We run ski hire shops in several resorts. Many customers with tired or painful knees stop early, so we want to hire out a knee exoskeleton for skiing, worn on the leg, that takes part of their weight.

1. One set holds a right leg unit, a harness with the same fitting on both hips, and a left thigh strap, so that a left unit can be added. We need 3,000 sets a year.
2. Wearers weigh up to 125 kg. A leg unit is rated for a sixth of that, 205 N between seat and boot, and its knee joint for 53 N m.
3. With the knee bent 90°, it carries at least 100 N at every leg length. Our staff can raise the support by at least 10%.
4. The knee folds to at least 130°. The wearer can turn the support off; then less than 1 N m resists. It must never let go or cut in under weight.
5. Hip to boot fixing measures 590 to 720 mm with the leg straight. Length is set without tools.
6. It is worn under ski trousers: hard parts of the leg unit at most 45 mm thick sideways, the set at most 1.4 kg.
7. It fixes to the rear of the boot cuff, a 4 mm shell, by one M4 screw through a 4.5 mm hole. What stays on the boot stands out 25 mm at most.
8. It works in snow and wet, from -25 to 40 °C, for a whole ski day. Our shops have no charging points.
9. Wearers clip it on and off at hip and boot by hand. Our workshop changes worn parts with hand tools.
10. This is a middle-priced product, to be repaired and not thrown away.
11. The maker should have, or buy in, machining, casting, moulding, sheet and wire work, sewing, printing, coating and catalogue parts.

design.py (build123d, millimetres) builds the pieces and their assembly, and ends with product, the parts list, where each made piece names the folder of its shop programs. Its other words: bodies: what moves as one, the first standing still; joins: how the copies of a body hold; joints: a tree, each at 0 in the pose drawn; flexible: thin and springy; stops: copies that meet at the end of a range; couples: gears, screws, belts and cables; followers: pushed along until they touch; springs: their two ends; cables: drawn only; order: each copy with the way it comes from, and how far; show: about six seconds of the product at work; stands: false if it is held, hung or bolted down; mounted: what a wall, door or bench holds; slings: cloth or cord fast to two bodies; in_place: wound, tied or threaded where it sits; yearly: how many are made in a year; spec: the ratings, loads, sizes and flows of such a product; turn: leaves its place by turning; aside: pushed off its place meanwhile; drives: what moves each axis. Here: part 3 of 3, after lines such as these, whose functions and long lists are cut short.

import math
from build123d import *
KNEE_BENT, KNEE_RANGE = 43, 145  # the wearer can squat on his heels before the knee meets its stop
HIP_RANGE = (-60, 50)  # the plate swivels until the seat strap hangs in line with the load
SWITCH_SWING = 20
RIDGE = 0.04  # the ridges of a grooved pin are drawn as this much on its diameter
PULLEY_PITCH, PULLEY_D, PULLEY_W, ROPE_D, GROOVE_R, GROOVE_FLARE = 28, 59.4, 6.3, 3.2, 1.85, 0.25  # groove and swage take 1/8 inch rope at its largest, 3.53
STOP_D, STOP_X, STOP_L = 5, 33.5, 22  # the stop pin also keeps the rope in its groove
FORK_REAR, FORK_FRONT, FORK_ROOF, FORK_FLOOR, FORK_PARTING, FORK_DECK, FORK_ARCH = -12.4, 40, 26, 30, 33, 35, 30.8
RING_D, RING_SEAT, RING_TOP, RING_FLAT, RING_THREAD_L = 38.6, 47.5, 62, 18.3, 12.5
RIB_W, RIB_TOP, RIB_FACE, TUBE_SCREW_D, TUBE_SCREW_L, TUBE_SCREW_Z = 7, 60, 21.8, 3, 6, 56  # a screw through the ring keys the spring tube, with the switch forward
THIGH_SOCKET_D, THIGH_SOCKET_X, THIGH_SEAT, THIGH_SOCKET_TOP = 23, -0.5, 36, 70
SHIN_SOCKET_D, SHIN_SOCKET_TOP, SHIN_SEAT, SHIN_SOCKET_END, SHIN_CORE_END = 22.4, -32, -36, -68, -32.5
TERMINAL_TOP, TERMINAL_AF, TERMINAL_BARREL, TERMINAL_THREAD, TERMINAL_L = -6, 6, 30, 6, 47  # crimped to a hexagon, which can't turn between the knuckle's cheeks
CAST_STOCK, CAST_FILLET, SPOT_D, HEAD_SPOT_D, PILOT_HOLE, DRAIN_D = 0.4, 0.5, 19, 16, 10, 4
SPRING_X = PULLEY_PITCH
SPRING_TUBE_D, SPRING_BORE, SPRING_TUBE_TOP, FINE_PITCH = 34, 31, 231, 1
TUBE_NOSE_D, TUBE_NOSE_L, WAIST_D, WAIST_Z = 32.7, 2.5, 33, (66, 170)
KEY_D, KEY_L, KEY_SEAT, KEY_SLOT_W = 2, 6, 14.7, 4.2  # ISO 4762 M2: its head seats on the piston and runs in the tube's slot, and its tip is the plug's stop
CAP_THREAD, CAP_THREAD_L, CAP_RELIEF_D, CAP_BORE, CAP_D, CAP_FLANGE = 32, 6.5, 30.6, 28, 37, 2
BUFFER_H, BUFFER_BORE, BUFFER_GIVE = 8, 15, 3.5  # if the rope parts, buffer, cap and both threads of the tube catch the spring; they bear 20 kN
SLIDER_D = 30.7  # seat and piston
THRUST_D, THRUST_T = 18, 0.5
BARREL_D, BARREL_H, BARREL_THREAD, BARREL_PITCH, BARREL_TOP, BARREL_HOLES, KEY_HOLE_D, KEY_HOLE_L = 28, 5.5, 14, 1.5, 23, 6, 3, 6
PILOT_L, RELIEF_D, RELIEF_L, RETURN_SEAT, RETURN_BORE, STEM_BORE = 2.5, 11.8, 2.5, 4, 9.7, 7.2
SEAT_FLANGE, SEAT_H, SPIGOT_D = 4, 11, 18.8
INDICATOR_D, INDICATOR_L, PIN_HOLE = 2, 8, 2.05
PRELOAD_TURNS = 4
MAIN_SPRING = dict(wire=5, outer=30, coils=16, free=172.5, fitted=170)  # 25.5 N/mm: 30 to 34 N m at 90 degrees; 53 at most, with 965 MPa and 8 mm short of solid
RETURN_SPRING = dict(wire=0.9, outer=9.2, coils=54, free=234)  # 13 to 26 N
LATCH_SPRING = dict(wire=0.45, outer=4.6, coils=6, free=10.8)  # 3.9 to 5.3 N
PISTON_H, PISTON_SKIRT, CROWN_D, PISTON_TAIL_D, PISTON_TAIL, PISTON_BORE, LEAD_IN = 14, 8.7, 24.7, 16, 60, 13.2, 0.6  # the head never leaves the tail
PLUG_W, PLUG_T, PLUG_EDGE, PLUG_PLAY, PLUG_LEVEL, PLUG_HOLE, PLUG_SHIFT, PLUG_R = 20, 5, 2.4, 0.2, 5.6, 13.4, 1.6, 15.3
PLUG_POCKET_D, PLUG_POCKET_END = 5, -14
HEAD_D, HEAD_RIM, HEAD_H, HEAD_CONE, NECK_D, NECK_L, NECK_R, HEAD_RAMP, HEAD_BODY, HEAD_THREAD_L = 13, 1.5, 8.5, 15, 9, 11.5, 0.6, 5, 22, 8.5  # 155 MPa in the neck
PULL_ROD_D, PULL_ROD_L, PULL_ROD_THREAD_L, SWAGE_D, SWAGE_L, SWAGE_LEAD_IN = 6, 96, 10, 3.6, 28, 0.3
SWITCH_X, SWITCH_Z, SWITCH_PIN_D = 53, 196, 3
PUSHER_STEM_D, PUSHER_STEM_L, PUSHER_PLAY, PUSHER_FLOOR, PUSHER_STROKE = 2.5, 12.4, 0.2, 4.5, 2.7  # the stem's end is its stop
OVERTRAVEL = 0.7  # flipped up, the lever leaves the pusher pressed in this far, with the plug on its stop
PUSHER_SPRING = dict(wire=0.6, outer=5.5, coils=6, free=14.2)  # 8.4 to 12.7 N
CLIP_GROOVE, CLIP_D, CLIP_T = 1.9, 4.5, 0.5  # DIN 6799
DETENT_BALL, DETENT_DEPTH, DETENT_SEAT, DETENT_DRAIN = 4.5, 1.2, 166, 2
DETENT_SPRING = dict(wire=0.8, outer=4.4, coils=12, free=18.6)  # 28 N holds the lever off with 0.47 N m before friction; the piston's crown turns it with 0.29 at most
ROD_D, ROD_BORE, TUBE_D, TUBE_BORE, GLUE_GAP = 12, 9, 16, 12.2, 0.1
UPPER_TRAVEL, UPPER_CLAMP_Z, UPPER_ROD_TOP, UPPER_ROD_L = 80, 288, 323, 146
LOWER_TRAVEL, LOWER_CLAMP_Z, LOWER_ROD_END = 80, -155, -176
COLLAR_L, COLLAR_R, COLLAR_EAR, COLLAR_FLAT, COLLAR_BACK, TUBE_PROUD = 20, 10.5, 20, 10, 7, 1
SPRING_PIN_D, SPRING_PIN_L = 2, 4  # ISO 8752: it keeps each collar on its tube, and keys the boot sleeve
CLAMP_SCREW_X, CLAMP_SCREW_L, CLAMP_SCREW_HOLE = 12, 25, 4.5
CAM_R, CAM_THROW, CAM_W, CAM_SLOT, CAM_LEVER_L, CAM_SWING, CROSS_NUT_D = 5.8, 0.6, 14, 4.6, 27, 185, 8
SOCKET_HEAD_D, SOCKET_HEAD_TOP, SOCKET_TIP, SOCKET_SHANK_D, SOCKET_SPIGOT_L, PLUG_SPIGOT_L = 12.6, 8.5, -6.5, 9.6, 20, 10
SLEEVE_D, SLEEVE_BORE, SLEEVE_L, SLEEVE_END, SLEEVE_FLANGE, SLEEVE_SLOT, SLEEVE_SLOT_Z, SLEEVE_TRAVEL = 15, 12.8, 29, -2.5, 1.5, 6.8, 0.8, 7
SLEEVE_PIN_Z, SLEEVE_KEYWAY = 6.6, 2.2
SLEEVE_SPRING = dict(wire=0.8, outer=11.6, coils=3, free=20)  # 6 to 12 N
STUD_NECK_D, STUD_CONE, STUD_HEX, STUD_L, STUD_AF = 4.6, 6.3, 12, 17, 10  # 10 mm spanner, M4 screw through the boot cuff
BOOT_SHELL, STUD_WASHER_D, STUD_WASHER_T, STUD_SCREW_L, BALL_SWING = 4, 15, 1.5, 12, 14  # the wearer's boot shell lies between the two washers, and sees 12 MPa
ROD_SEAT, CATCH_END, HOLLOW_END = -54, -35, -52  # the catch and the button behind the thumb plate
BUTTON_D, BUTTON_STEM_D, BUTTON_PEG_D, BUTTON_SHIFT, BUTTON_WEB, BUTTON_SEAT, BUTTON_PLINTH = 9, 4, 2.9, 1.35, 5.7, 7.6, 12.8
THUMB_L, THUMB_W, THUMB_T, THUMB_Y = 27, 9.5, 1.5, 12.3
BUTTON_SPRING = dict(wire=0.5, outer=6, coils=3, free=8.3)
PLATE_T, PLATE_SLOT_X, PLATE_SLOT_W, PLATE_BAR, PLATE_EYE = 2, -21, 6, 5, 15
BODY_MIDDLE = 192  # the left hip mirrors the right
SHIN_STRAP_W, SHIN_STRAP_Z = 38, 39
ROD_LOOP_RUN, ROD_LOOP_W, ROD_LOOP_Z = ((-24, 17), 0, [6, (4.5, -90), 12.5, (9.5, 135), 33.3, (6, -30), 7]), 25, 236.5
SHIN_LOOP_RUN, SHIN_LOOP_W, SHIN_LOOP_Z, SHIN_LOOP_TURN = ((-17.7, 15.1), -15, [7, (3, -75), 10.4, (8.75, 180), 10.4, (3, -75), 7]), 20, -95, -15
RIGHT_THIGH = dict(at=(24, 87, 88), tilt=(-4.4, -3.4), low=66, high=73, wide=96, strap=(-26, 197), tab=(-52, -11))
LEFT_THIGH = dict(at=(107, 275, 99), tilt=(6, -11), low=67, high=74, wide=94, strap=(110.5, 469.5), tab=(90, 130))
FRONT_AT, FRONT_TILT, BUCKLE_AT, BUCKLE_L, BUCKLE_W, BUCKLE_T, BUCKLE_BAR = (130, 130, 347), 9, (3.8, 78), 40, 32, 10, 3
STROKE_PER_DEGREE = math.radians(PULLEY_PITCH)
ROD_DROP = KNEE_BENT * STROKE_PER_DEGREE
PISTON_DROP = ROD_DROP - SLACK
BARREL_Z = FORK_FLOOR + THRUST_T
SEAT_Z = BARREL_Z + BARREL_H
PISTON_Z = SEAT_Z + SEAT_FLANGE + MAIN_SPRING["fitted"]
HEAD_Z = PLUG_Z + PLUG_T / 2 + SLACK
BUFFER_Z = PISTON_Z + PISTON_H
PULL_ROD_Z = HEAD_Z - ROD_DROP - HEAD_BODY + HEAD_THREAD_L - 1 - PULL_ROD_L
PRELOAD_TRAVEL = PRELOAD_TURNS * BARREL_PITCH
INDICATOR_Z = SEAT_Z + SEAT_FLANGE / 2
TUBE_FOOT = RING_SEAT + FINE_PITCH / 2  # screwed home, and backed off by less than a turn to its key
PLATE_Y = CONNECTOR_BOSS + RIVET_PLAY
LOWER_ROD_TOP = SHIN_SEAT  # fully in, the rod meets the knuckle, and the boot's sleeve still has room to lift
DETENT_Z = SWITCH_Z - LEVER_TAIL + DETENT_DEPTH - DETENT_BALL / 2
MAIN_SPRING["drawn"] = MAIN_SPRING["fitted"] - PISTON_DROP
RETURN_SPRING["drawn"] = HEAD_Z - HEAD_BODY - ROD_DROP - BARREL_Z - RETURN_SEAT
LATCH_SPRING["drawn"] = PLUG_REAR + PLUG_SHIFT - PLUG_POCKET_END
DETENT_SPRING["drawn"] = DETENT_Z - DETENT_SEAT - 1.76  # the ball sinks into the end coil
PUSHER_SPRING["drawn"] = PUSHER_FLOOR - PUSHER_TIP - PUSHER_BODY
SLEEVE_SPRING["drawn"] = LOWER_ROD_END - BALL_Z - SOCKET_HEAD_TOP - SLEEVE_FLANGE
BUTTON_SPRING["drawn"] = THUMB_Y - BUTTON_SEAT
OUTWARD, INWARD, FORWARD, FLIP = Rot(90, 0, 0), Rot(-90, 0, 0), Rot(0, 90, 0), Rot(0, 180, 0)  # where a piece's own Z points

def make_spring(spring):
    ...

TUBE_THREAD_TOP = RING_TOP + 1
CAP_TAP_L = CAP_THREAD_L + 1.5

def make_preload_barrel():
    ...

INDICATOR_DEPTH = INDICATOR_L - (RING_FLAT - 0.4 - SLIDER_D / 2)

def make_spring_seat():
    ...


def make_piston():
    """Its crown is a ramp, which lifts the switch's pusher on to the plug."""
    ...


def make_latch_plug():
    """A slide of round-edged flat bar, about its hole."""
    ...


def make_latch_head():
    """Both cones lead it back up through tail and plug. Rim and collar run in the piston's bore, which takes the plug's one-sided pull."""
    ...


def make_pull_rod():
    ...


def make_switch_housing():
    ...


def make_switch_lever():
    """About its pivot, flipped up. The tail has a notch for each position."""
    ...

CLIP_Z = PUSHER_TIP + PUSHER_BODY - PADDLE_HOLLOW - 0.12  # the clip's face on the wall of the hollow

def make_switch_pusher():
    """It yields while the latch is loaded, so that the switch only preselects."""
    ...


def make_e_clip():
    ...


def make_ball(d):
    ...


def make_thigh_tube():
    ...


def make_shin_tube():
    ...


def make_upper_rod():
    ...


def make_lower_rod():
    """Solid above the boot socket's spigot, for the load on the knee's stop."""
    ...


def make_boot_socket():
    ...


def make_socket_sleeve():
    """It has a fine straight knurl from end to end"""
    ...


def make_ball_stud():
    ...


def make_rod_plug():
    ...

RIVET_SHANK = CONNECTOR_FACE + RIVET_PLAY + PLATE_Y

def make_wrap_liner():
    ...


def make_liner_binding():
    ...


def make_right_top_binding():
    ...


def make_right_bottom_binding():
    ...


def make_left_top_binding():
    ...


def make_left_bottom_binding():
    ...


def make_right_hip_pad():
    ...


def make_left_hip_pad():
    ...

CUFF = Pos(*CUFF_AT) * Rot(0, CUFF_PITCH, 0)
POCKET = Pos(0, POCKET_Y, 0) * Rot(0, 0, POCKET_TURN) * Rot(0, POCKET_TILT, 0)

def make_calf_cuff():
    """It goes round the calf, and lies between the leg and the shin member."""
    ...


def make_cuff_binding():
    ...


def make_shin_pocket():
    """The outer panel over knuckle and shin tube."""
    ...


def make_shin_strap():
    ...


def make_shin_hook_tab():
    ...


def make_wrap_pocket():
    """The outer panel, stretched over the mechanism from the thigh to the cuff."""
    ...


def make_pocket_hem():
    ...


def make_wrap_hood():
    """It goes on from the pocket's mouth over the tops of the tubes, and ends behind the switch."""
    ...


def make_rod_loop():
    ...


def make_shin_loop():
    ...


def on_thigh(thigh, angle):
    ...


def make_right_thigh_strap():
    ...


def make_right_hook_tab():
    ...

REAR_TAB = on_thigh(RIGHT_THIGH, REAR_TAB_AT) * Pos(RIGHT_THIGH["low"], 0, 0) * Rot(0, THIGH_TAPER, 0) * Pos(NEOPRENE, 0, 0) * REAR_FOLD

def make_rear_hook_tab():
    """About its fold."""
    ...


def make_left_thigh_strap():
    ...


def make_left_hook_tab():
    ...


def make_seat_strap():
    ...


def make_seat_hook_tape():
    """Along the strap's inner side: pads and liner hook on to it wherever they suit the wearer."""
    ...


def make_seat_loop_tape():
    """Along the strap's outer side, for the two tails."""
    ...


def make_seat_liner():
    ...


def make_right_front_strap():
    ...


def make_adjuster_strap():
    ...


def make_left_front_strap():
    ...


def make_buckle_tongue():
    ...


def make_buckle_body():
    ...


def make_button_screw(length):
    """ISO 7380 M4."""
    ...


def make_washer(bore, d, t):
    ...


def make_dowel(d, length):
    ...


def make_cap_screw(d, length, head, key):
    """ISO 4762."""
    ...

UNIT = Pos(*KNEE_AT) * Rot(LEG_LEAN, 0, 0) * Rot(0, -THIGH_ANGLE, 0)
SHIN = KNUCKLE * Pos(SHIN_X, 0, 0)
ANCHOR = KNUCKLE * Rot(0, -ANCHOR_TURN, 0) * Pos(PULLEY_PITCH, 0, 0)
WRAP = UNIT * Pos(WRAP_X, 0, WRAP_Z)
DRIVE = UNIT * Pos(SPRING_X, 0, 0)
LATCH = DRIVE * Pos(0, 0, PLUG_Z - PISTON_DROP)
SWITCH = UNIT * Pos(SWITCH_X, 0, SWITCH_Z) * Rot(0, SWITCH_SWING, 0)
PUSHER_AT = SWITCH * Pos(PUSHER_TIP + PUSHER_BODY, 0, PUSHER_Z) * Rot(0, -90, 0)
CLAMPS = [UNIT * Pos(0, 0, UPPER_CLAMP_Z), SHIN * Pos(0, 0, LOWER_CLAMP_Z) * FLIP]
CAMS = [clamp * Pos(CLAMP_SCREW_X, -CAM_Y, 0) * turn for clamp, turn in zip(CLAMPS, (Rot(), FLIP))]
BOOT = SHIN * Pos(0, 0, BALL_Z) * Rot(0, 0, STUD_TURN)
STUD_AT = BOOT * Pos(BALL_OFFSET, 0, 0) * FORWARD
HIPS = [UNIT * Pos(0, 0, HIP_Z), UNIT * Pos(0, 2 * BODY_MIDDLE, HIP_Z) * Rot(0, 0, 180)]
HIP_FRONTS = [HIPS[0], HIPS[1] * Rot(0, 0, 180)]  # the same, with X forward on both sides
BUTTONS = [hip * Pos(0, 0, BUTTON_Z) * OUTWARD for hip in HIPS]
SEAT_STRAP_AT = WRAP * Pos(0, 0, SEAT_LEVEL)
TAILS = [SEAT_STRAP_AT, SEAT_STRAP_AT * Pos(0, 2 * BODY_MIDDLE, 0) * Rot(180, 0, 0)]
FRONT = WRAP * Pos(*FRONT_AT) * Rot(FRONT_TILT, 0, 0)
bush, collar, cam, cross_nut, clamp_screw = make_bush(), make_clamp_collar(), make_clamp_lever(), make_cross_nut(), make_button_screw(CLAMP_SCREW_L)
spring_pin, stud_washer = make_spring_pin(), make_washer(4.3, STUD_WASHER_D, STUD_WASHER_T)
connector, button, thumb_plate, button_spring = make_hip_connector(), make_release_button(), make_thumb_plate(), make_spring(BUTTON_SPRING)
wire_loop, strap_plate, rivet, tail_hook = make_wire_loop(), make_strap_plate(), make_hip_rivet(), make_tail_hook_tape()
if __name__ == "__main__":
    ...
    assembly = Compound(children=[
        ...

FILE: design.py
        DRIVE * Pos(0, 0, BUFFER_Z) * make_washer(BUFFER_BORE, CAP_BORE - GLUE_GAP, BUFFER_H),  # Buffer-1
        DRIVE * Pos(0, 0, FORK_FLOOR) * make_washer(PILOT_HOLE, THRUST_D, THRUST_T),  # Thrust washer-1
        DRIVE * Pos(0, 0, BARREL_Z) * make_preload_barrel(),  # Preload barrel-1
        DRIVE * Pos(0, 0, SEAT_Z) * make_spring_seat(),  # Spring seat-1
        DRIVE * Pos(0, INDICATOR_DEPTH - SLIDER_D / 2, INDICATOR_Z) * OUTWARD * make_dowel(INDICATOR_D, INDICATOR_L),  # Indicator pin-1
        DRIVE * Pos(0, 0, SEAT_Z + SEAT_FLANGE) * make_spring(MAIN_SPRING),  # Main spring-1
        DRIVE * Pos(0, 0, BARREL_Z + RETURN_SEAT) * make_spring(RETURN_SPRING),  # Return spring-1
        DRIVE * Pos(0, 0, PISTON_Z - PISTON_DROP) * make_piston(),  # Piston-1
        LATCH * Pos(0, KEY_SEAT, 0) * INWARD * make_cap_screw(KEY_D, KEY_L, 3.8, 1.5),  # Key screw with thread lock-1
        LATCH * Pos(PLUG_SHIFT, 0, 0) * make_latch_plug(),  # Latch plug-1
        LATCH * Pos(PLUG_POCKET_END, 0, 0) * FORWARD * make_spring(LATCH_SPRING),  # Latch spring-1
        DRIVE * Pos(0, 0, HEAD_Z - ROD_DROP) * make_latch_head(),  # Latch head-1
        DRIVE * Pos(0, 0, PULL_ROD_Z) * make_pull_rod(),  # Pull rod-1
        UNIT * make_switch_housing(),  # Switch housing-1
        SWITCH * make_switch_lever(),  # Switch lever-1
        SWITCH * Pos(0, -8, 0) * INWARD * make_dowel(SWITCH_PIN_D + RIDGE, 16),  # Switch pin-1
        PUSHER_AT * make_switch_pusher(),  # Switch pusher-1
        PUSHER_AT * Pos(0, 0, -PUSHER_SPRING["drawn"]) * make_spring(PUSHER_SPRING),  # Pusher spring-1
        PUSHER_AT * Pos(0, 0, CLIP_Z - CLIP_T) * make_e_clip(),  # Pusher clip-1
        UNIT * Pos(SWITCH_X, 0, DETENT_Z) * make_ball(DETENT_BALL),  # Detent ball-1
        UNIT * Pos(SWITCH_X, 0, DETENT_SEAT) * make_spring(DETENT_SPRING),  # Detent spring-1
        UNIT * Pos(0, 0, THIGH_SEAT) * make_thigh_tube(),  # Thigh tube-1
        SHIN * Pos(0, 0, SHIN_SEAT) * FLIP * make_shin_tube(),  # Shin tube-1
        *[clamp * collar for clamp in CLAMPS],  # Clamp collar
        *[clamp * Pos(0, COLLAR_R - 0.1, 0) * OUTWARD * spring_pin for clamp in CLAMPS],  # Collar pin
        *[at * cam for at in CAMS],  # Clamp lever
        *[at * FORWARD * cross_nut for at in CAMS],  # Cross nut
        *[clamp * Pos(CLAMP_SCREW_X, COLLAR_BACK, 0) * INWARD * clamp_screw for clamp in CLAMPS],  # Clamp screw with thread lock
        UNIT * Pos(0, 0, UPPER_ROD_TOP - UPPER_ROD_L) * make_upper_rod(),  # Upper rod-1
        HIPS[0] * Pos(0, 0, ROD_SEAT) * make_rod_plug(),  # Rod plug-1
        SHIN * Pos(0, 0, LOWER_ROD_TOP) * FLIP * make_lower_rod(),  # Lower rod-1
        BOOT * make_boot_socket(),  # Boot socket-1
        BOOT * make_socket_sleeve(),  # Socket sleeve-1
        BOOT * Pos(0.1 - SLEEVE_D / 2, 0, SLEEVE_PIN_Z) * FORWARD * spring_pin,  # Sleeve pin-1
        BOOT * Pos(0, 0, SOCKET_HEAD_TOP + SLEEVE_FLANGE) * make_spring(SLEEVE_SPRING),  # Sleeve spring-1
        STUD_AT * make_ball_stud(),  # Ball stud-1
        *[STUD_AT * Pos(0, 0, STUD_L + (STUD_WASHER_T + BOOT_SHELL) * k) * stud_washer for k in range(2)],  # Stud washer
        STUD_AT * Pos(0, 0, STUD_L + BOOT_SHELL + 2 * STUD_WASHER_T) * make_button_screw(STUD_SCREW_L),  # Stud screw with thread lock-1
        *[hip * connector for hip in HIPS],  # Hip connector
        *[at * button for at in BUTTONS],  # Release button
        *[at * Pos(0, 0, THUMB_Y) * thumb_plate for at in BUTTONS],  # Thumb plate
        *[at * Pos(0, 0, THUMB_Y - BUTTON_SPRING["drawn"]) * button_spring for at in BUTTONS],  # Button spring
        *[hip * wire_loop for hip in HIP_FRONTS],  # Wire loop
        *[hip * Pos(0, y, 0) * OUTWARD * strap_plate for hip, y in zip(HIP_FRONTS, (PLATE_Y + PLATE_T, -PLATE_Y))],  # Strap plate
        *[hip * INWARD * Pos(0, 0, PLATE_Y - RIVET_SHANK) * rivet for hip in HIPS],  # Hip rivet
        WRAP * make_wrap_liner(),  # Wrap liner-1
        WRAP * POCKET * make_wrap_pocket(),  # Wrap pocket-1
        WRAP * make_liner_binding(),  # Liner binding-1
        WRAP * POCKET * make_pocket_hem(),  # Pocket hem-1
        WRAP * make_wrap_hood(),  # Wrap hood-1
        WRAP * CUFF * make_calf_cuff(),  # Calf cuff-1
        WRAP * CUFF * make_cuff_binding(),  # Cuff binding-1
        WRAP * CUFF * make_shin_pocket(),  # Shin pocket-1
        WRAP * CUFF * Pos(0, 0, SHIN_STRAP_Z) * make_shin_strap(),  # Shin strap-1
        WRAP * CUFF * Pos(0, 0, SHIN_STRAP_Z) * make_shin_hook_tab(),  # Shin hook tab-1
        WRAP * Pos(0, 0, ROD_LOOP_Z) * make_rod_loop(),  # Rod loop-1
        SHIN * Pos(0, 0, SHIN_LOOP_Z) * Rot(0, 0, SHIN_LOOP_TURN) * make_shin_loop(),  # Shin loop-1
        WRAP * on_thigh(RIGHT_THIGH, RIGHT_THIGH["strap"][0]) * make_right_thigh_strap(),  # Right thigh strap-1
        WRAP * on_thigh(RIGHT_THIGH, RIGHT_THIGH["tab"][0]) * make_right_hook_tab(),  # Right hook tab-1
        WRAP * REAR_TAB * make_rear_hook_tab(),  # Rear hook tab-1
        WRAP * on_thigh(LEFT_THIGH, LEFT_THIGH["strap"][0]) * make_left_thigh_strap(),  # Left thigh strap-1
        WRAP * on_thigh(LEFT_THIGH, LEFT_THIGH["tab"][0]) * make_left_hook_tab(),  # Left hook tab-1
        WRAP * make_right_hip_pad(),  # Right hip pad-1
        WRAP * Pos(0, 2 * BODY_MIDDLE, 0) * make_left_hip_pad(),  # Left hip pad-1
        WRAP * make_right_top_binding(),  # Right top binding-1
        WRAP * make_right_bottom_binding(),  # Right bottom binding-1
        WRAP * Pos(0, 2 * BODY_MIDDLE, 0) * make_left_top_binding(),  # Left top binding-1
        WRAP * Pos(0, 2 * BODY_MIDDLE, 0) * make_left_bottom_binding(),  # Left bottom binding-1
        SEAT_STRAP_AT * make_seat_strap(),  # Seat strap-1
        SEAT_STRAP_AT * make_seat_loop_tape(),  # Seat loop tape-1
        *[at * tail_hook for at in TAILS],  # Tail hook tape
        SEAT_STRAP_AT * make_seat_hook_tape(),  # Seat hook tape-1
        SEAT_STRAP_AT * make_seat_liner(),  # Seat liner-1
        WRAP * Pos(0, 0, FRONT_AT[2]) * make_right_front_strap(),  # Right front strap-1
        FRONT * make_adjuster_strap(),  # Adjuster strap-1
        FRONT * make_left_front_strap(),  # Left front strap-1
        FRONT * Pos(*BUCKLE_AT) * make_buckle_tongue(),  # Buckle tongue-1
        FRONT * Pos(*BUCKLE_AT) * make_buckle_body(),  # Buckle body-1
    ])


def spot(frame, x=0, y=0, z=0):
    return list((frame * Pos(x, y, z)).position)


def way(frame, x=0, y=0, z=0):
    return list((frame * Pos(x, y, z)).position - frame.position)


def made(material, finish, *names, **more):
    return {name: {"folder": name.lower().replace(" ", "_"), "material": material, "finish": finish, **more} for name in names}


def thread(male, d, pitch, start, end, x=0):
    return {"male": male, "d": d, "pitch": pitch, "from": [x, 0, start], "to": [x, 0, end]}


def put(copy, frame=UNIT, travel=40, **direction):
    return {"put": [copy], "from": way(frame, **direction), "travel": travel} if direction else {"put": [copy]}


def joint(name, kind, on, moves, frame, axis, span, **more):
    return {"name": name, "type": kind, "on": on, "moves": moves, "at": spot(frame), "axis": way(frame, *axis), "range": span, **more}


def coil(copy, spring, frame, start, end, x=0, y=0, z=0):
    return {"copy": copy, "from": [start, spot(frame, x, y, z)], "to": [end, spot(frame, x, y, z + spring["drawn"])]}


def seams(*pairs):
    return [[f"{a}-1", f"{b}-1", "sew"] for a, b in pairs]


def hook_and_loop(face, *others):
    """The wearer peels these open, and sets them to suit."""
    return [[face, other, "sew"] for other in others]


def clamp_steps(k):
    lever = {"group": f"cam {k + 1}", "steps": [put(f"Clamp lever-{k + 1}"), put(f"Cross nut-{k + 1}", CAMS[k], x=1)]}
    return [put(f"Clamp collar-{k + 1}", CLAMPS[k], z=1), put(f"Collar pin-{k + 1}", CLAMPS[k], y=1), lever, put(f"@cam {k + 1}", CLAMPS[k], y=-1),
            put(f"Clamp screw with thread lock-{k + 1}", CLAMPS[k], y=1)]


def connector_steps(k):
    n, hip = k + 1, HIPS[k]
    return {"group": f"connector {n}", "steps": [
        put(f"Hip connector-{n}"), put(f"Release button-{n}", hip, y=1), put(f"Button spring-{n}", hip, y=-1), put(f"Thumb plate-{n}", hip, y=-1),
        put(f"Wire loop-{n}", HIP_FRONTS[k], x=1), put(f"Hip rivet-{n}", hip, y=-1), put(f"Strap plate-{n}", hip, y=1)]}


def pad_steps(side, out):
    return {"group": f"{side} pad", "steps": [put(f"{side} hip pad-1"), *[put(f"{side} {half} binding-1", y=out) for half in ("top", "bottom")]]}


ALLOY, STRONG_ALLOY, NYLON = "aluminium 6061-T6", "aluminium 7075-T6", "PA6-GF30"
BRIGHT, BLACK_METAL, BLACK_PLASTIC, BLACK_CLOTH = "stainless steel", "black anodised", "black plastic", "black fabric"
FULL_STROKE = (KNEE_RANGE - KNEE_BENT) * STROKE_PER_DEGREE

HEAD_PLAY = NECK_L + HEAD_RAMP * (PLUG_HOLE - 2 * PLUG_SHIFT - NECK_D) / (HEAD_D - NECK_D) - PLUG_T + LEAD_IN  # until the plug meets the head's lower cone
STAINLESS = {"material": "stainless steel 304", "finish": BRIGHT}
HARD_STAINLESS = {"material": "stainless steel 420", "finish": BRIGHT}
BUCKLE = "side-release buckle 25 mm"
SPRING_PIN = {"bought": f"slotted spring pin ISO 8752 {SPRING_PIN_D} x {SPRING_PIN_L}", **HARD_STAINLESS, "grams": 0.06}

LEG_STEPS = [
    put("Knee fork-1"),
    put("Stop pin-1", y=-1),
    {"group": "adjuster", "steps": [put("Preload barrel-1"), put("Spring seat-1", travel=60, z=1)]},
    put("Thrust washer-1", z=1), put("@adjuster", z=1), put("Indicator pin-1", y=-1), put("Spring tube-1", z=1), put("Tube screw with thread lock-1", x=1), put("Thigh tube-1", z=1),
    put("Return spring-1", travel=200, z=1), put("Main spring-1", travel=200, z=1),
    # the rope is swaged into pull rod and terminal beforehand, and goes down through springs and barrel with them
    {"group": "piston", "steps": [put("Piston-1"), put("Latch spring-1", x=1), put("Latch plug-1", x=1),
                                  {"group": "pull rod", "steps": [put("Latch head-1"), put("Pull rod-1", z=-1)]},
                                  {**put("@pull rod", travel=85, z=-1), "aside": {"Latch plug-1": way(UNIT, x=-PLUG_SHIFT)}}]},
    put("@piston", travel=170, z=1), put("Key screw with thread lock-1", y=1),
    {"group": "switch", "steps": [put("Switch housing-1"), put("Detent spring-1", travel=70, z=1), put("Detent ball-1", travel=70, z=1),
                                  {"group": "lever", "steps": [put("Switch lever-1"), put("Pusher spring-1", PUSHER_AT, z=1), put("Switch pusher-1", PUSHER_AT, z=1), put("Pusher clip-1", y=1)]},
                                  put("@lever", travel=60, x=0.1, z=1), put("Switch pin-1", y=-1)]},
    put("@switch", travel=130, z=1), {"group": "cap", "steps": [put("Spring cap-1"), put("Buffer-1", z=-1)]}, put("@cap", z=1),
    *clamp_steps(0),
    {"group": "shin", "steps": [put("Shin knuckle-1"), put("Pulley-1", SHIN, z=1), put("Knee bush-1", y=-1), put("Knee bush-2", y=1), put("Shin tube-1", SHIN, z=-1), *clamp_steps(1)]},
    put("@shin", SHIN, travel=60, z=-1), put("Pivot pin-1", y=-1), put("Pivot washer-1", y=1), put("Pivot screw with thread lock-1", y=1),
    put("Rope terminal-1", ANCHOR, x=1), put("Rope washer-1", ANCHOR, z=-1), put("Rope nut-1", ANCHOR, z=-1), put("Nut label-1", y=1),
    {"group": "upper rod", "steps": [put("Upper rod-1"), put("Rod plug-1", z=1)]},
    put("@upper rod", travel=140, z=1),
    {"group": "lower rod", "steps": [
        put("Boot socket-1"), put("Socket sleeve-1", SHIN, z=1), put("Sleeve pin-1", BOOT, x=-1), put("Sleeve spring-1", SHIN, z=1), put("Lower rod-1", SHIN, z=1)]},
    put("@lower rod", SHIN, travel=150, z=-1),
    # the wearer screws the stud to the boot, and clips the socket on at each use
    {"group": "stud", "steps": [put("Ball stud-1"), *[put(copy, STUD_AT, z=1) for copy in ("Stud washer-1", "Stud washer-2", "Stud screw with thread lock-1")]]},
    {**put("@stud", STUD_AT, z=1), "aside": {"Socket sleeve-1": way(SHIN, z=SLEEVE_TRAVEL)}},
    # the wrap is sewn up aside, and then closed round the unit
    put("Rod loop-1", y=-1), {"group": "liner", "steps": [put("Wrap liner-1"), put("Liner binding-1", y=-1)]}, put("@liner", y=1),
    put("Shin loop-1", SHIN * Rot(0, 0, SHIN_LOOP_TURN), y=-1), *[{"put": [band], "in_place": "wound"} for band in ("Calf cuff-1", "Cuff binding-1")], put("Shin pocket-1", travel=80, y=-1),
    {"put": ["Shin strap-1"], "in_place": "wound"}, put("Shin hook tab-1", y=1),
    put("Wrap pocket-1", UNIT * POCKET, travel=80, y=-1), put("Pocket hem-1", UNIT * POCKET, travel=80, y=-1), put("Wrap hood-1", y=-1),
    {"put": ["Right thigh strap-1"], "in_place": "wound"}, put("Right hook tab-1", x=1), put("Rear hook tab-1", x=-1),
]

product = {
    "name": "Ski-Mojo spring knee exoskeleton",
    "yearly": 3000,
    "pieces": {
        **made("aluminium A380", "black paint", "Knee fork", threads=[thread(False, SPRING_TUBE_D, FINE_PITCH, RING_TOP, RING_TOP - RING_THREAD_L, SPRING_X)]),
        **made("aluminium A380", "black paint", "Shin knuckle"),
        **made(ALLOY, "dark grey anodised", "Pulley"),
        **made(ALLOY, BLACK_METAL, "Spring tube", threads=[thread(True, SPRING_TUBE_D, FINE_PITCH, TUBE_FOOT + TUBE_NOSE_L, TUBE_THREAD_TOP),
                                                           thread(False, CAP_THREAD, FINE_PITCH, SPRING_TUBE_TOP, SPRING_TUBE_TOP - CAP_TAP_L)]),
        **made(STRONG_ALLOY, BLACK_METAL, "Spring cap", threads=[thread(True, CAP_THREAD, FINE_PITCH, -CAP_THREAD_L, 0)]),
        **made(STRONG_ALLOY, BLACK_METAL, "Thigh tube", "Shin tube", "Upper rod", "Lower rod"),
        **made("aluminium 6063-T6", BLACK_METAL, "Clamp collar"),
        **made(STRONG_ALLOY, "dark grey anodised", "Preload barrel", threads=[thread(True, BARREL_THREAD, BARREL_PITCH, BARREL_H + RELIEF_L, BARREL_TOP)]),
        **made(STRONG_ALLOY, "dark grey anodised", "Piston"),
        **made(STRONG_ALLOY, "aluminium", "Spring seat", threads=[thread(False, BARREL_THREAD, BARREL_PITCH, 0, SEAT_H)]),
        **made("brass CW617N", "brass", "Release button", set=True),
        **made("stainless steel 420", BRIGHT, "Latch plug"),
        **made("stainless steel 420", BRIGHT, "Latch head", threads=[thread(False, PULL_ROD_D, 1, -HEAD_BODY, HEAD_THREAD_L - HEAD_BODY)]),
        **made("stainless steel 316", BRIGHT, "Pull rod", threads=[thread(True, PULL_ROD_D, 1, PULL_ROD_L - PULL_ROD_THREAD_L, PULL_ROD_L)]),
        **made("stainless steel 303", BRIGHT, "Pivot pin", "Switch pusher", "Cross nut", "Rod plug", "Boot socket", "Socket sleeve"),
        **made("stainless steel 17-4PH", BRIGHT, "Ball stud"),  # aged to H1025 after turning
        **made("stainless steel 304", BRIGHT, "Thumb plate", "Return spring", "Latch spring", "Pusher spring", "Detent spring", "Sleeve spring", "Button spring"),
        **made("stainless steel 304", BRIGHT, "Wire loop", "Hip rivet", set=True),
        **made("stainless spring steel 301", BRIGHT, "Strap plate"),  # half hard
        **made("spring steel", "zinc steel", "Main spring"),  # chrome-silicon wire; the spring maker grinds its ends, shot-peens and presets it
        **made(NYLON, BLACK_PLASTIC, "Switch housing", "Clamp lever", "Hip connector"),
        **made(NYLON, "#c4c6c8 plastic", "Switch lever"),
        # the foam is neoprene faced with loop fabric; the fabric is loop-faced jersey, hook tape, loop tape and nylon webbing
        **made("foam", BLACK_CLOTH, "Wrap liner", "Calf cuff", "Shin pocket", "Right thigh strap", "Left thigh strap", "Right hip pad", "Left hip pad", "Seat liner"),
        **made("fabric", BLACK_CLOTH, "Wrap pocket", "Wrap hood", "Shin strap", "Rod loop", "Shin loop", "Right hook tab", "Left hook tab", "Seat strap", "Right front strap",
               "Adjuster strap", "Left front strap", "Shin hook tab", "Liner binding", "Pocket hem", "Right top binding", "Right bottom binding", "Left top binding",
               "Left bottom binding", "Cuff binding", "Rear hook tab", "Seat loop tape", "Seat hook tape", "Tail hook tape"),
        "Knee bush": {"bought": "flanged plain bush 10 x 12 x 7, PTFE-lined bronze, GGB BB1007DUB", "material": "phosphor bronze", "finish": "bronze", "grams": 3},
        "Pivot washer": {"bought": "penny washer 4.3 x 15 x 1", **STAINLESS, "grams": 1.3},
        "Pivot screw with thread lock": {"bought": "ISO7380 M4x8", **STAINLESS},
        "Stop pin": {"bought": f"grooved pin ISO 8740 {STOP_D} x {STOP_L}", **STAINLESS, "grams": 3.4},
        "Rope terminal": {"bought": f"swage stud M{TERMINAL_THREAD} for {ROPE_D} mm wire rope", "material": "stainless steel 316", "finish": BRIGHT, "grams": 8,
                          "threads": [thread(True, TERMINAL_THREAD, 1, -TERMINAL_BARREL, -TERMINAL_L)]},
        "Rope washer": {"bought": "ISO7089 M6", **STAINLESS},
        "Rope nut": {"bought": "ISO7040 M6", **STAINLESS},
        "Nut label": {"bought": "self-adhesive label 8 x 18", "material": "PET", "finish": "white plastic", "grams": 0.04, "flexible": True},
        "Indicator pin": {"bought": f"hardened dowel pin ISO 8734 {INDICATOR_D} x {INDICATOR_L}", **HARD_STAINLESS, "grams": 0.2},
        "Collar pin": SPRING_PIN, "Sleeve pin": SPRING_PIN,
        "Tube screw with thread lock": {"bought": f"ISO4762 M{TUBE_SCREW_D}x{TUBE_SCREW_L}", **STAINLESS},
        "Key screw with thread lock": {"bought": f"ISO4762 M{KEY_D}x{KEY_L}", **STAINLESS},  # a dry patch, so that nothing runs into the latch
        "Thrust washer": {"bought": f"thrust washer {PILOT_HOLE} x {THRUST_D} x {THRUST_T}, filled PTFE", "material": "PTFE", "finish": "white plastic", "grams": 0.2},
        "Buffer": {"bought": f"polyurethane buffer ring {CAP_BORE} x {BUFFER_BORE} x {BUFFER_H}, 90 Shore A", "material": "TPU", "finish": "black rubber", "grams": 4.2},
        "Switch pin": {"bought": f"half-length grooved pin ISO 8745 {SWITCH_PIN_D} x 16", **STAINLESS, "grams": 0.9},
        "Pusher clip": {"bought": f"DIN6799 {CLIP_GROOVE}", **STAINLESS},
        "Detent ball": {"bought": f"BALL {DETENT_BALL}", **HARD_STAINLESS},
        "Clamp screw with thread lock": {"bought": f"ISO7380 M4x{CLAMP_SCREW_L}", **STAINLESS},
        "Stud washer": {"bought": f"penny washer 4.3 x {STUD_WASHER_D} x {STUD_WASHER_T}", **STAINLESS, "grams": 1.9},
        "Stud screw with thread lock": {"bought": f"ISO7380 M4x{STUD_SCREW_L}", **STAINLESS},
        "Buckle tongue": {"bought": BUCKLE, "material": "acetal (POM)", "finish": BLACK_PLASTIC, "grams": 3},
        "Buckle body": {"bought": BUCKLE, "material": "acetal (POM)", "finish": BLACK_PLASTIC, "grams": 5},
    },
    "bodies": {
        "harness": ["Seat strap-1", "Seat loop tape-1", "Seat hook tape-1", "Tail hook tape-1", "Tail hook tape-2"],
        "right connector": ["Hip connector-1", "Wire loop-1", "Button spring-1"],
        "left connector": ["Hip connector-2", "Wire loop-2", "Button spring-2"],
        "right button": ["Release button-1", "Thumb plate-1"],
        "left button": ["Release button-2", "Thumb plate-2"],
        "upper rod": ["Upper rod-1", "Rod plug-1"],
        "thigh": ["Knee fork-1", "Pivot pin-1", "Pivot washer-1", "Pivot screw with thread lock-1", "Stop pin-1", "Spring tube-1", "Tube screw with thread lock-1", "Switch housing-1",
                  "Spring cap-1", "Buffer-1", "Thrust washer-1", "Switch pin-1", "Thigh tube-1", "Clamp collar-1", "Collar pin-1", "Clamp screw with thread lock-1", "Cross nut-1",
                  "Wrap liner-1", "Wrap pocket-1", "Wrap hood-1", "Rod loop-1", "Liner binding-1", "Pocket hem-1", "Right thigh strap-1", "Right hook tab-1", "Rear hook tab-1",
                  "Main spring-1", "Return spring-1", "Detent spring-1"],
        "upper lever": ["Clamp lever-1"],
        "barrel": ["Preload barrel-1"],
        "spring seat": ["Spring seat-1", "Indicator pin-1"],
        "piston": ["Piston-1", "Key screw with thread lock-1", "Latch spring-1"],
        "latch": ["Latch plug-1"],
        "pull rod": ["Pull rod-1", "Latch head-1"],
        "switch": ["Switch lever-1", "Pusher spring-1"],
        "pusher": ["Switch pusher-1", "Pusher clip-1"],
        "detent": ["Detent ball-1"],
        "shin": ["Shin knuckle-1", "Pulley-1", "Knee bush-1", "Knee bush-2", "Rope terminal-1", "Rope washer-1", "Rope nut-1", "Nut label-1", "Shin tube-1", "Clamp collar-2", "Collar pin-2",
                 "Clamp screw with thread lock-2", "Cross nut-2", "Calf cuff-1", "Cuff binding-1", "Shin pocket-1", "Shin strap-1", "Shin hook tab-1", "Shin loop-1"],
        "lower lever": ["Clamp lever-2"],
        "lower rod": ["Lower rod-1", "Boot socket-1", "Sleeve pin-1", "Sleeve spring-1"],
        "sleeve": ["Socket sleeve-1"],
        "stud": ["Ball stud-1", "Stud washer-1", "Stud washer-2", "Stud screw with thread lock-1"],
    },
    "joins": [
        ["Thigh tube-1", "Knee fork-1", "glue"], ["Shin tube-1", "Shin knuckle-1", "glue"], ["Rod plug-1", "Upper rod-1", "glue"], ["Boot socket-1", "Lower rod-1", "glue"],
        ["Indicator pin-1", "Spring seat-1", "glue"], ["Buffer-1", "Spring cap-1", "glue"],
        ["Pull rod-1", "Latch head-1", "glue"], ["Spring tube-1", "Knee fork-1", "glue"], ["Spring cap-1", "Spring tube-1", "glue"],  # screwed in, with thread lock
        ["Nut label-1", "Rope nut-1", "glue"], ["Nut label-1", "Shin knuckle-1", "glue"],
        ["Stop pin-1", "Knee fork-1", "press"], ["Switch pin-1", "Switch housing-1", "press"],
        *[[f"Knee bush-{n}", piece, "press"] for n in (1, 2) for piece in ("Shin knuckle-1", "Pulley-1")],
        *[[f"Release button-{n}", f"Thumb plate-{n}", "stake"] for n in (1, 2)], *[[f"Wire loop-{n}", f"Hip connector-{n}", "stake"] for n in (1, 2)],
        *[[f"Hip rivet-{n}", f"Strap plate-{n}", "stake"] for n in (1, 2)],
        ["Clamp collar-1", "Thigh tube-1", "clamp"], ["Clamp collar-2", "Shin tube-1", "clamp"], ["Sleeve pin-1", "Boot socket-1", "press"],
        *[[f"Collar pin-{n}", piece, "press"] for n, tube in ((1, "Thigh tube-1"), (2, "Shin tube-1")) for piece in (f"Clamp collar-{n}", tube)],
        *[[f"Clamp screw with thread lock-{n}", f"Clamp collar-{n}", "clamp"] for n in (1, 2)],  # the cam draws the screw's head against the collar's ear
        *seams(("Wrap hood", "Wrap pocket"), ("Right hook tab", "Right thigh strap"), ("Left hook tab", "Left thigh strap"), ("Right front strap", "Right hip pad"),
               ("Left front strap", "Left hip pad"), ("Adjuster strap", "Right front strap"), ("Liner binding", "Wrap liner"), ("Pocket hem", "Wrap pocket"),
               ("Rear hook tab", "Right thigh strap"), ("Cuff binding", "Calf cuff"), ("Seat loop tape", "Seat strap"), ("Seat hook tape", "Seat strap"),
               *[(f"{side} {half} binding", f"{side} hip pad") for side in ("Right", "Left") for half in ("top", "bottom")]),
        # sewn along one edge, and closed with hook-and-loop at the other, so that the wrap opens on the barrel and lets the unit out
        *seams(("Wrap pocket", "Wrap liner"), ("Wrap hood", "Wrap liner"), ("Rod loop", "Wrap liner"), ("Shin loop", "Calf cuff"), ("Shin pocket", "Calf cuff"),
               ("Shin strap", "Calf cuff"), ("Shin hook tab", "Shin strap")),
        *[[f"Tail hook tape-{n}", "Seat strap-1", "sew"] for n in (1, 2)],
        *hook_and_loop("Seat loop tape-1", "Tail hook tape-1", "Tail hook tape-2"), *hook_and_loop("Seat hook tape-1", "Seat liner-1", "Right hip pad-1", "Left hip pad-1"),
        *hook_and_loop("Wrap pocket-1", "Right hook tab-1", "Rear hook tab-1"),
        *[["Seat strap-1", f"Strap plate-{n}", "tie"] for n in (1, 2)],  # through the slot and round the bar
        *seams(("Left front strap", "Buckle body")),  # round the bar, and sewn to itself
        ["Adjuster strap-1", "Buckle tongue-1", "tie"],  # threaded round the bar, where friction holds its length
    ],
    "joints": [
        # the wearer's thigh carries the hip, and the soft pad adds its other freedoms
        joint("hip", "hinge", "harness", "right connector", HIPS[0], (0, 1, 0), list(HIP_RANGE), holds_by="load"),
        joint("left hip", "hinge", "harness", "left connector", HIP_FRONTS[1], (0, 1, 0), list(HIP_RANGE), holds_by="load"),  # the left leg unit plugs in here
        *[joint(f"{side} release", "slide", f"{side} connector", f"{side} button", at, (0, 0, -1), [0, BUTTON_SHIFT]) for side, at in zip(("right", "left"), BUTTONS)],
        joint("hip plug", "slide", "right connector", "upper rod", HIPS[0] * Pos(0, 0, ROD_SEAT), (0, 0, -1), [0, 30], after={"right release": BUTTON_SHIFT}, comes_out=True,
              holds_by=["Release button-1", "Rod plug-1"]),
        joint("upper slide", "slide", "upper rod", "thigh", CLAMPS[0], (0, 0, -1), [0, UPPER_TRAVEL], after={"upper clamp": 90}, comes_out=True, holds_by=["Thigh tube-1", "Upper rod-1"]),
        joint("upper clamp", "hinge", "thigh", "upper lever", CAMS[0], (-1, 0, 0), [0, CAM_SWING], holds_by=["Clamp lever-1", "Clamp collar-1"]),
        joint("knee", "hinge", "thigh", "shin", UNIT, (0, 1, 0), [-KNEE_BENT, KNEE_RANGE - KNEE_BENT], holds_by="load"),
        joint("pull rod", "slide", "thigh", "pull rod", DRIVE * Pos(0, 0, PULL_ROD_Z), (0, 0, -1), [-ROD_DROP, FULL_STROKE]),
        # latched, the piston rides on the head; unlatched, it stays under the buffer, and the head slides through it for the whole stroke
        joint("piston", "slide", "pull rod", "piston", LATCH, (0, 0, -1), [0, HEAD_PLAY]),
        joint("latch", "slide", "piston", "latch", LATCH, (-1, 0, 0), [0, PLUG_SHIFT]),
        joint("switch", "hinge", "thigh", "switch", SWITCH, (0, -1, 0), [0, SWITCH_SWING], holds_by=["Detent ball-1", "Switch lever-1"]),
        joint("pusher", "slide", "switch", "pusher", PUSHER_AT, (0, 0, -1), [0, PUSHER_STROKE]),
        joint("detent", "slide", "thigh", "detent", UNIT * Pos(SWITCH_X, 0, DETENT_Z), (0, 0, -1), [0, DETENT_DEPTH]),
        joint("preload", "hinge", "thigh", "barrel", DRIVE * Pos(0, 0, BARREL_Z), (0, 0, -1), [0, 360 * PRELOAD_TURNS]),
        joint("spring seat", "slide", "thigh", "spring seat", DRIVE * Pos(0, 0, SEAT_Z), (0, 0, 1), [0, PRELOAD_TRAVEL]),
        joint("lower slide", "slide", "shin", "lower rod", CLAMPS[1], (0, 0, 1), [0, LOWER_TRAVEL], after={"lower clamp": 90}, comes_out=True, holds_by=["Shin tube-1", "Lower rod-1"]),
        joint("lower clamp", "hinge", "shin", "lower lever", CAMS[1], (-1, 0, 0), [0, CAM_SWING], holds_by=["Clamp lever-2", "Clamp collar-2"]),
        joint("sleeve", "slide", "lower rod", "sleeve", BOOT, (0, 0, 1), [0, SLEEVE_TRAVEL]),
        # captive while the sleeve is down; with the sleeve lifted, the socket comes off the ball
        joint("boot ball", "ball", "lower rod", "stud", STUD_AT, (0, 0, 1), {"tilt": [-BALL_SWING, BALL_SWING], "lean": [-BALL_SWING, BALL_SWING], "turn": [-180, 180]}, slack=True),
    ],
    "stops": [
        {"joint": "knee", "at": -KNEE_BENT, "between": ["Shin knuckle-1", "Stop pin-1"]},
        {"joint": "knee", "at": KNEE_RANGE - KNEE_BENT, "between": ["Shin knuckle-1", "Knee fork-1"]},
    ],
    "couples": [
        {"follows": "pull rod", "drive": "knee", "ratio": STROKE_PER_DEGREE, "cable": True},
        {"follows": "spring seat", "drive": "preload", "ratio": BARREL_PITCH / 360, "between": ["Spring seat-1", "Preload barrel-1"]},
    ],
    "followers": [
        {"joint": "piston", "between": ["Piston-1", "Buffer-1"], "toward": -1},
        {"joint": "latch", "between": ["Latch plug-1", "Switch pusher-1"], "toward": -1},
        {"joint": "detent", "between": ["Detent ball-1", "Switch lever-1"], "toward": -1},
    ],
    "slings": [["Wrap pocket-1", "thigh", "shin"]],  # sewn to the liner above and to the shin pocket below
    "springs": [
        coil("Main spring-1", MAIN_SPRING, DRIVE, "spring seat", "piston", z=SEAT_Z + SEAT_FLANGE),
        coil("Return spring-1", RETURN_SPRING, DRIVE, "barrel", "pull rod", z=BARREL_Z + RETURN_SEAT),
        coil("Latch spring-1", LATCH_SPRING, LATCH * FORWARD, "piston", "latch", z=PLUG_POCKET_END),
        coil("Pusher spring-1", PUSHER_SPRING, PUSHER_AT, "switch", "pusher", z=-PUSHER_SPRING["drawn"]),
        coil("Detent spring-1", DETENT_SPRING, UNIT, "thigh", "detent", x=SWITCH_X, z=DETENT_SEAT),
        coil("Sleeve spring-1", SLEEVE_SPRING, BOOT, "sleeve", "lower rod", z=SOCKET_HEAD_TOP + SLEEVE_FLANGE),
        *[coil(f"Button spring-{k + 1}", BUTTON_SPRING, BUTTONS[k], f"{side} connector", f"{side} button", z=THUMB_Y - BUTTON_SPRING["drawn"]) for k, side in enumerate(("right", "left"))],
    ],
    # No supply, board or lead: the one cable is the wire rope, from the pull rod round the front of the pulley to the shin.
    # It is 1/8 inch 7 x 19 galvanised and lubricated control cable (MIL-DTL-83420), breaks at 8.9 kN and carries 1.9 kN at most.
    # It is the wear part, and is changed with its two ends at the overhaul, after 60 to 80 days of use.
    "cables": [{"d": ROPE_D, "finish": "zinc steel", "through": [
        ["pull rod", spot(DRIVE, z=PULL_ROD_Z), way(UNIT, z=-1)], ["thigh", spot(DRIVE), way(UNIT, z=-1)],
        ["shin", spot(ANCHOR), way(ANCHOR, z=-1)], ["shin", spot(ANCHOR, z=TERMINAL_TOP), way(ANCHOR, z=-1)]]}],
    "order": [
        put("Seat strap-1"), *[put(tape, travel=60, z=1) for tape in ("Seat hook tape-1", "Seat loop tape-1", "Tail hook tape-1", "Tail hook tape-2")],
        connector_steps(0), put("@connector 1", y=-1), connector_steps(1), put("@connector 2", y=1),
        pad_steps("Right", -1), put("@Right pad", y=1), pad_steps("Left", 1), put("@Left pad", y=-1), put("Seat liner-1", x=1),
        put("Right front strap-1", x=1), put("Adjuster strap-1", x=1), {"put": ["Buckle tongue-1", "Buckle body-1"], "from": way(UNIT, x=1), "travel": 40},
        {"put": ["Left front strap-1"], "in_place": "threaded"},
        {"put": ["Left thigh strap-1"], "in_place": "wound"}, put("Left hook tab-1", y=1),
        {"group": "leg", "steps": LEG_STEPS},
        {**put("@leg", z=-1), "aside": {"Release button-1": way(UNIT, y=BUTTON_SHIFT), "Thumb plate-1": way(UNIT, y=BUTTON_SHIFT)}},
    ],
    "show": [
        {"move": {"knee": -KNEE_BENT, "hip": 12, "upper clamp": 90, "lower clamp": 90}, "seconds": 0.8},
        {"move": {"upper slide": 30, "lower slide": 40, "switch": SWITCH_SWING, "pusher": OVERTRAVEL, "preload": 360}, "seconds": 0.9},
        {"move": {"upper clamp": 0, "lower clamp": 0, "switch": 0, "pusher": 0}, "seconds": 0.5},
        {"move": {"knee": 50, "hip": -22, "boot ball.tilt": 8}, "seconds": 1.1},
        {"move": {"knee": -20, "hip": 8, "boot ball.tilt": -8}, "seconds": 1},
        {"move": {"knee": 85, "hip": -40, "boot ball.tilt": 8}, "seconds": 1.2},
        {"move": {"knee": 0, "hip": 0, "boot ball.tilt": 0}, "seconds": 0.9},
    ],
    "drives": [],  # it has no motor: the wearer moves every axis
    "stands": False,
    "mounted": ["Seat strap-1", "Left thigh strap-1"],  # on the wearer, who also holds the wrap, the right thigh strap and the stud
    "spec": {
        "grams": 1050,  # one leg unit of 700 g, and an estimate for the harness and the second thigh strap
        "use": "outdoor, wet, worn on the body",
        "celsius": [-25, 40],
        "mates": [["Ball stud-1", "M4"]],
        # a sixth of a wearer of 125 kg on each leg, and the spring's torque at full bend and full preload
        "loads": [{"on": "Ball stud-1", "newtons": 205, "way": way(UNIT, x=0.2, z=1)}, {"on": "Hip connector-1", "newtons": 205, "way": way(UNIT, z=-1)},
                  {"joint": "knee", "newton_metres": 53}],
    },
}
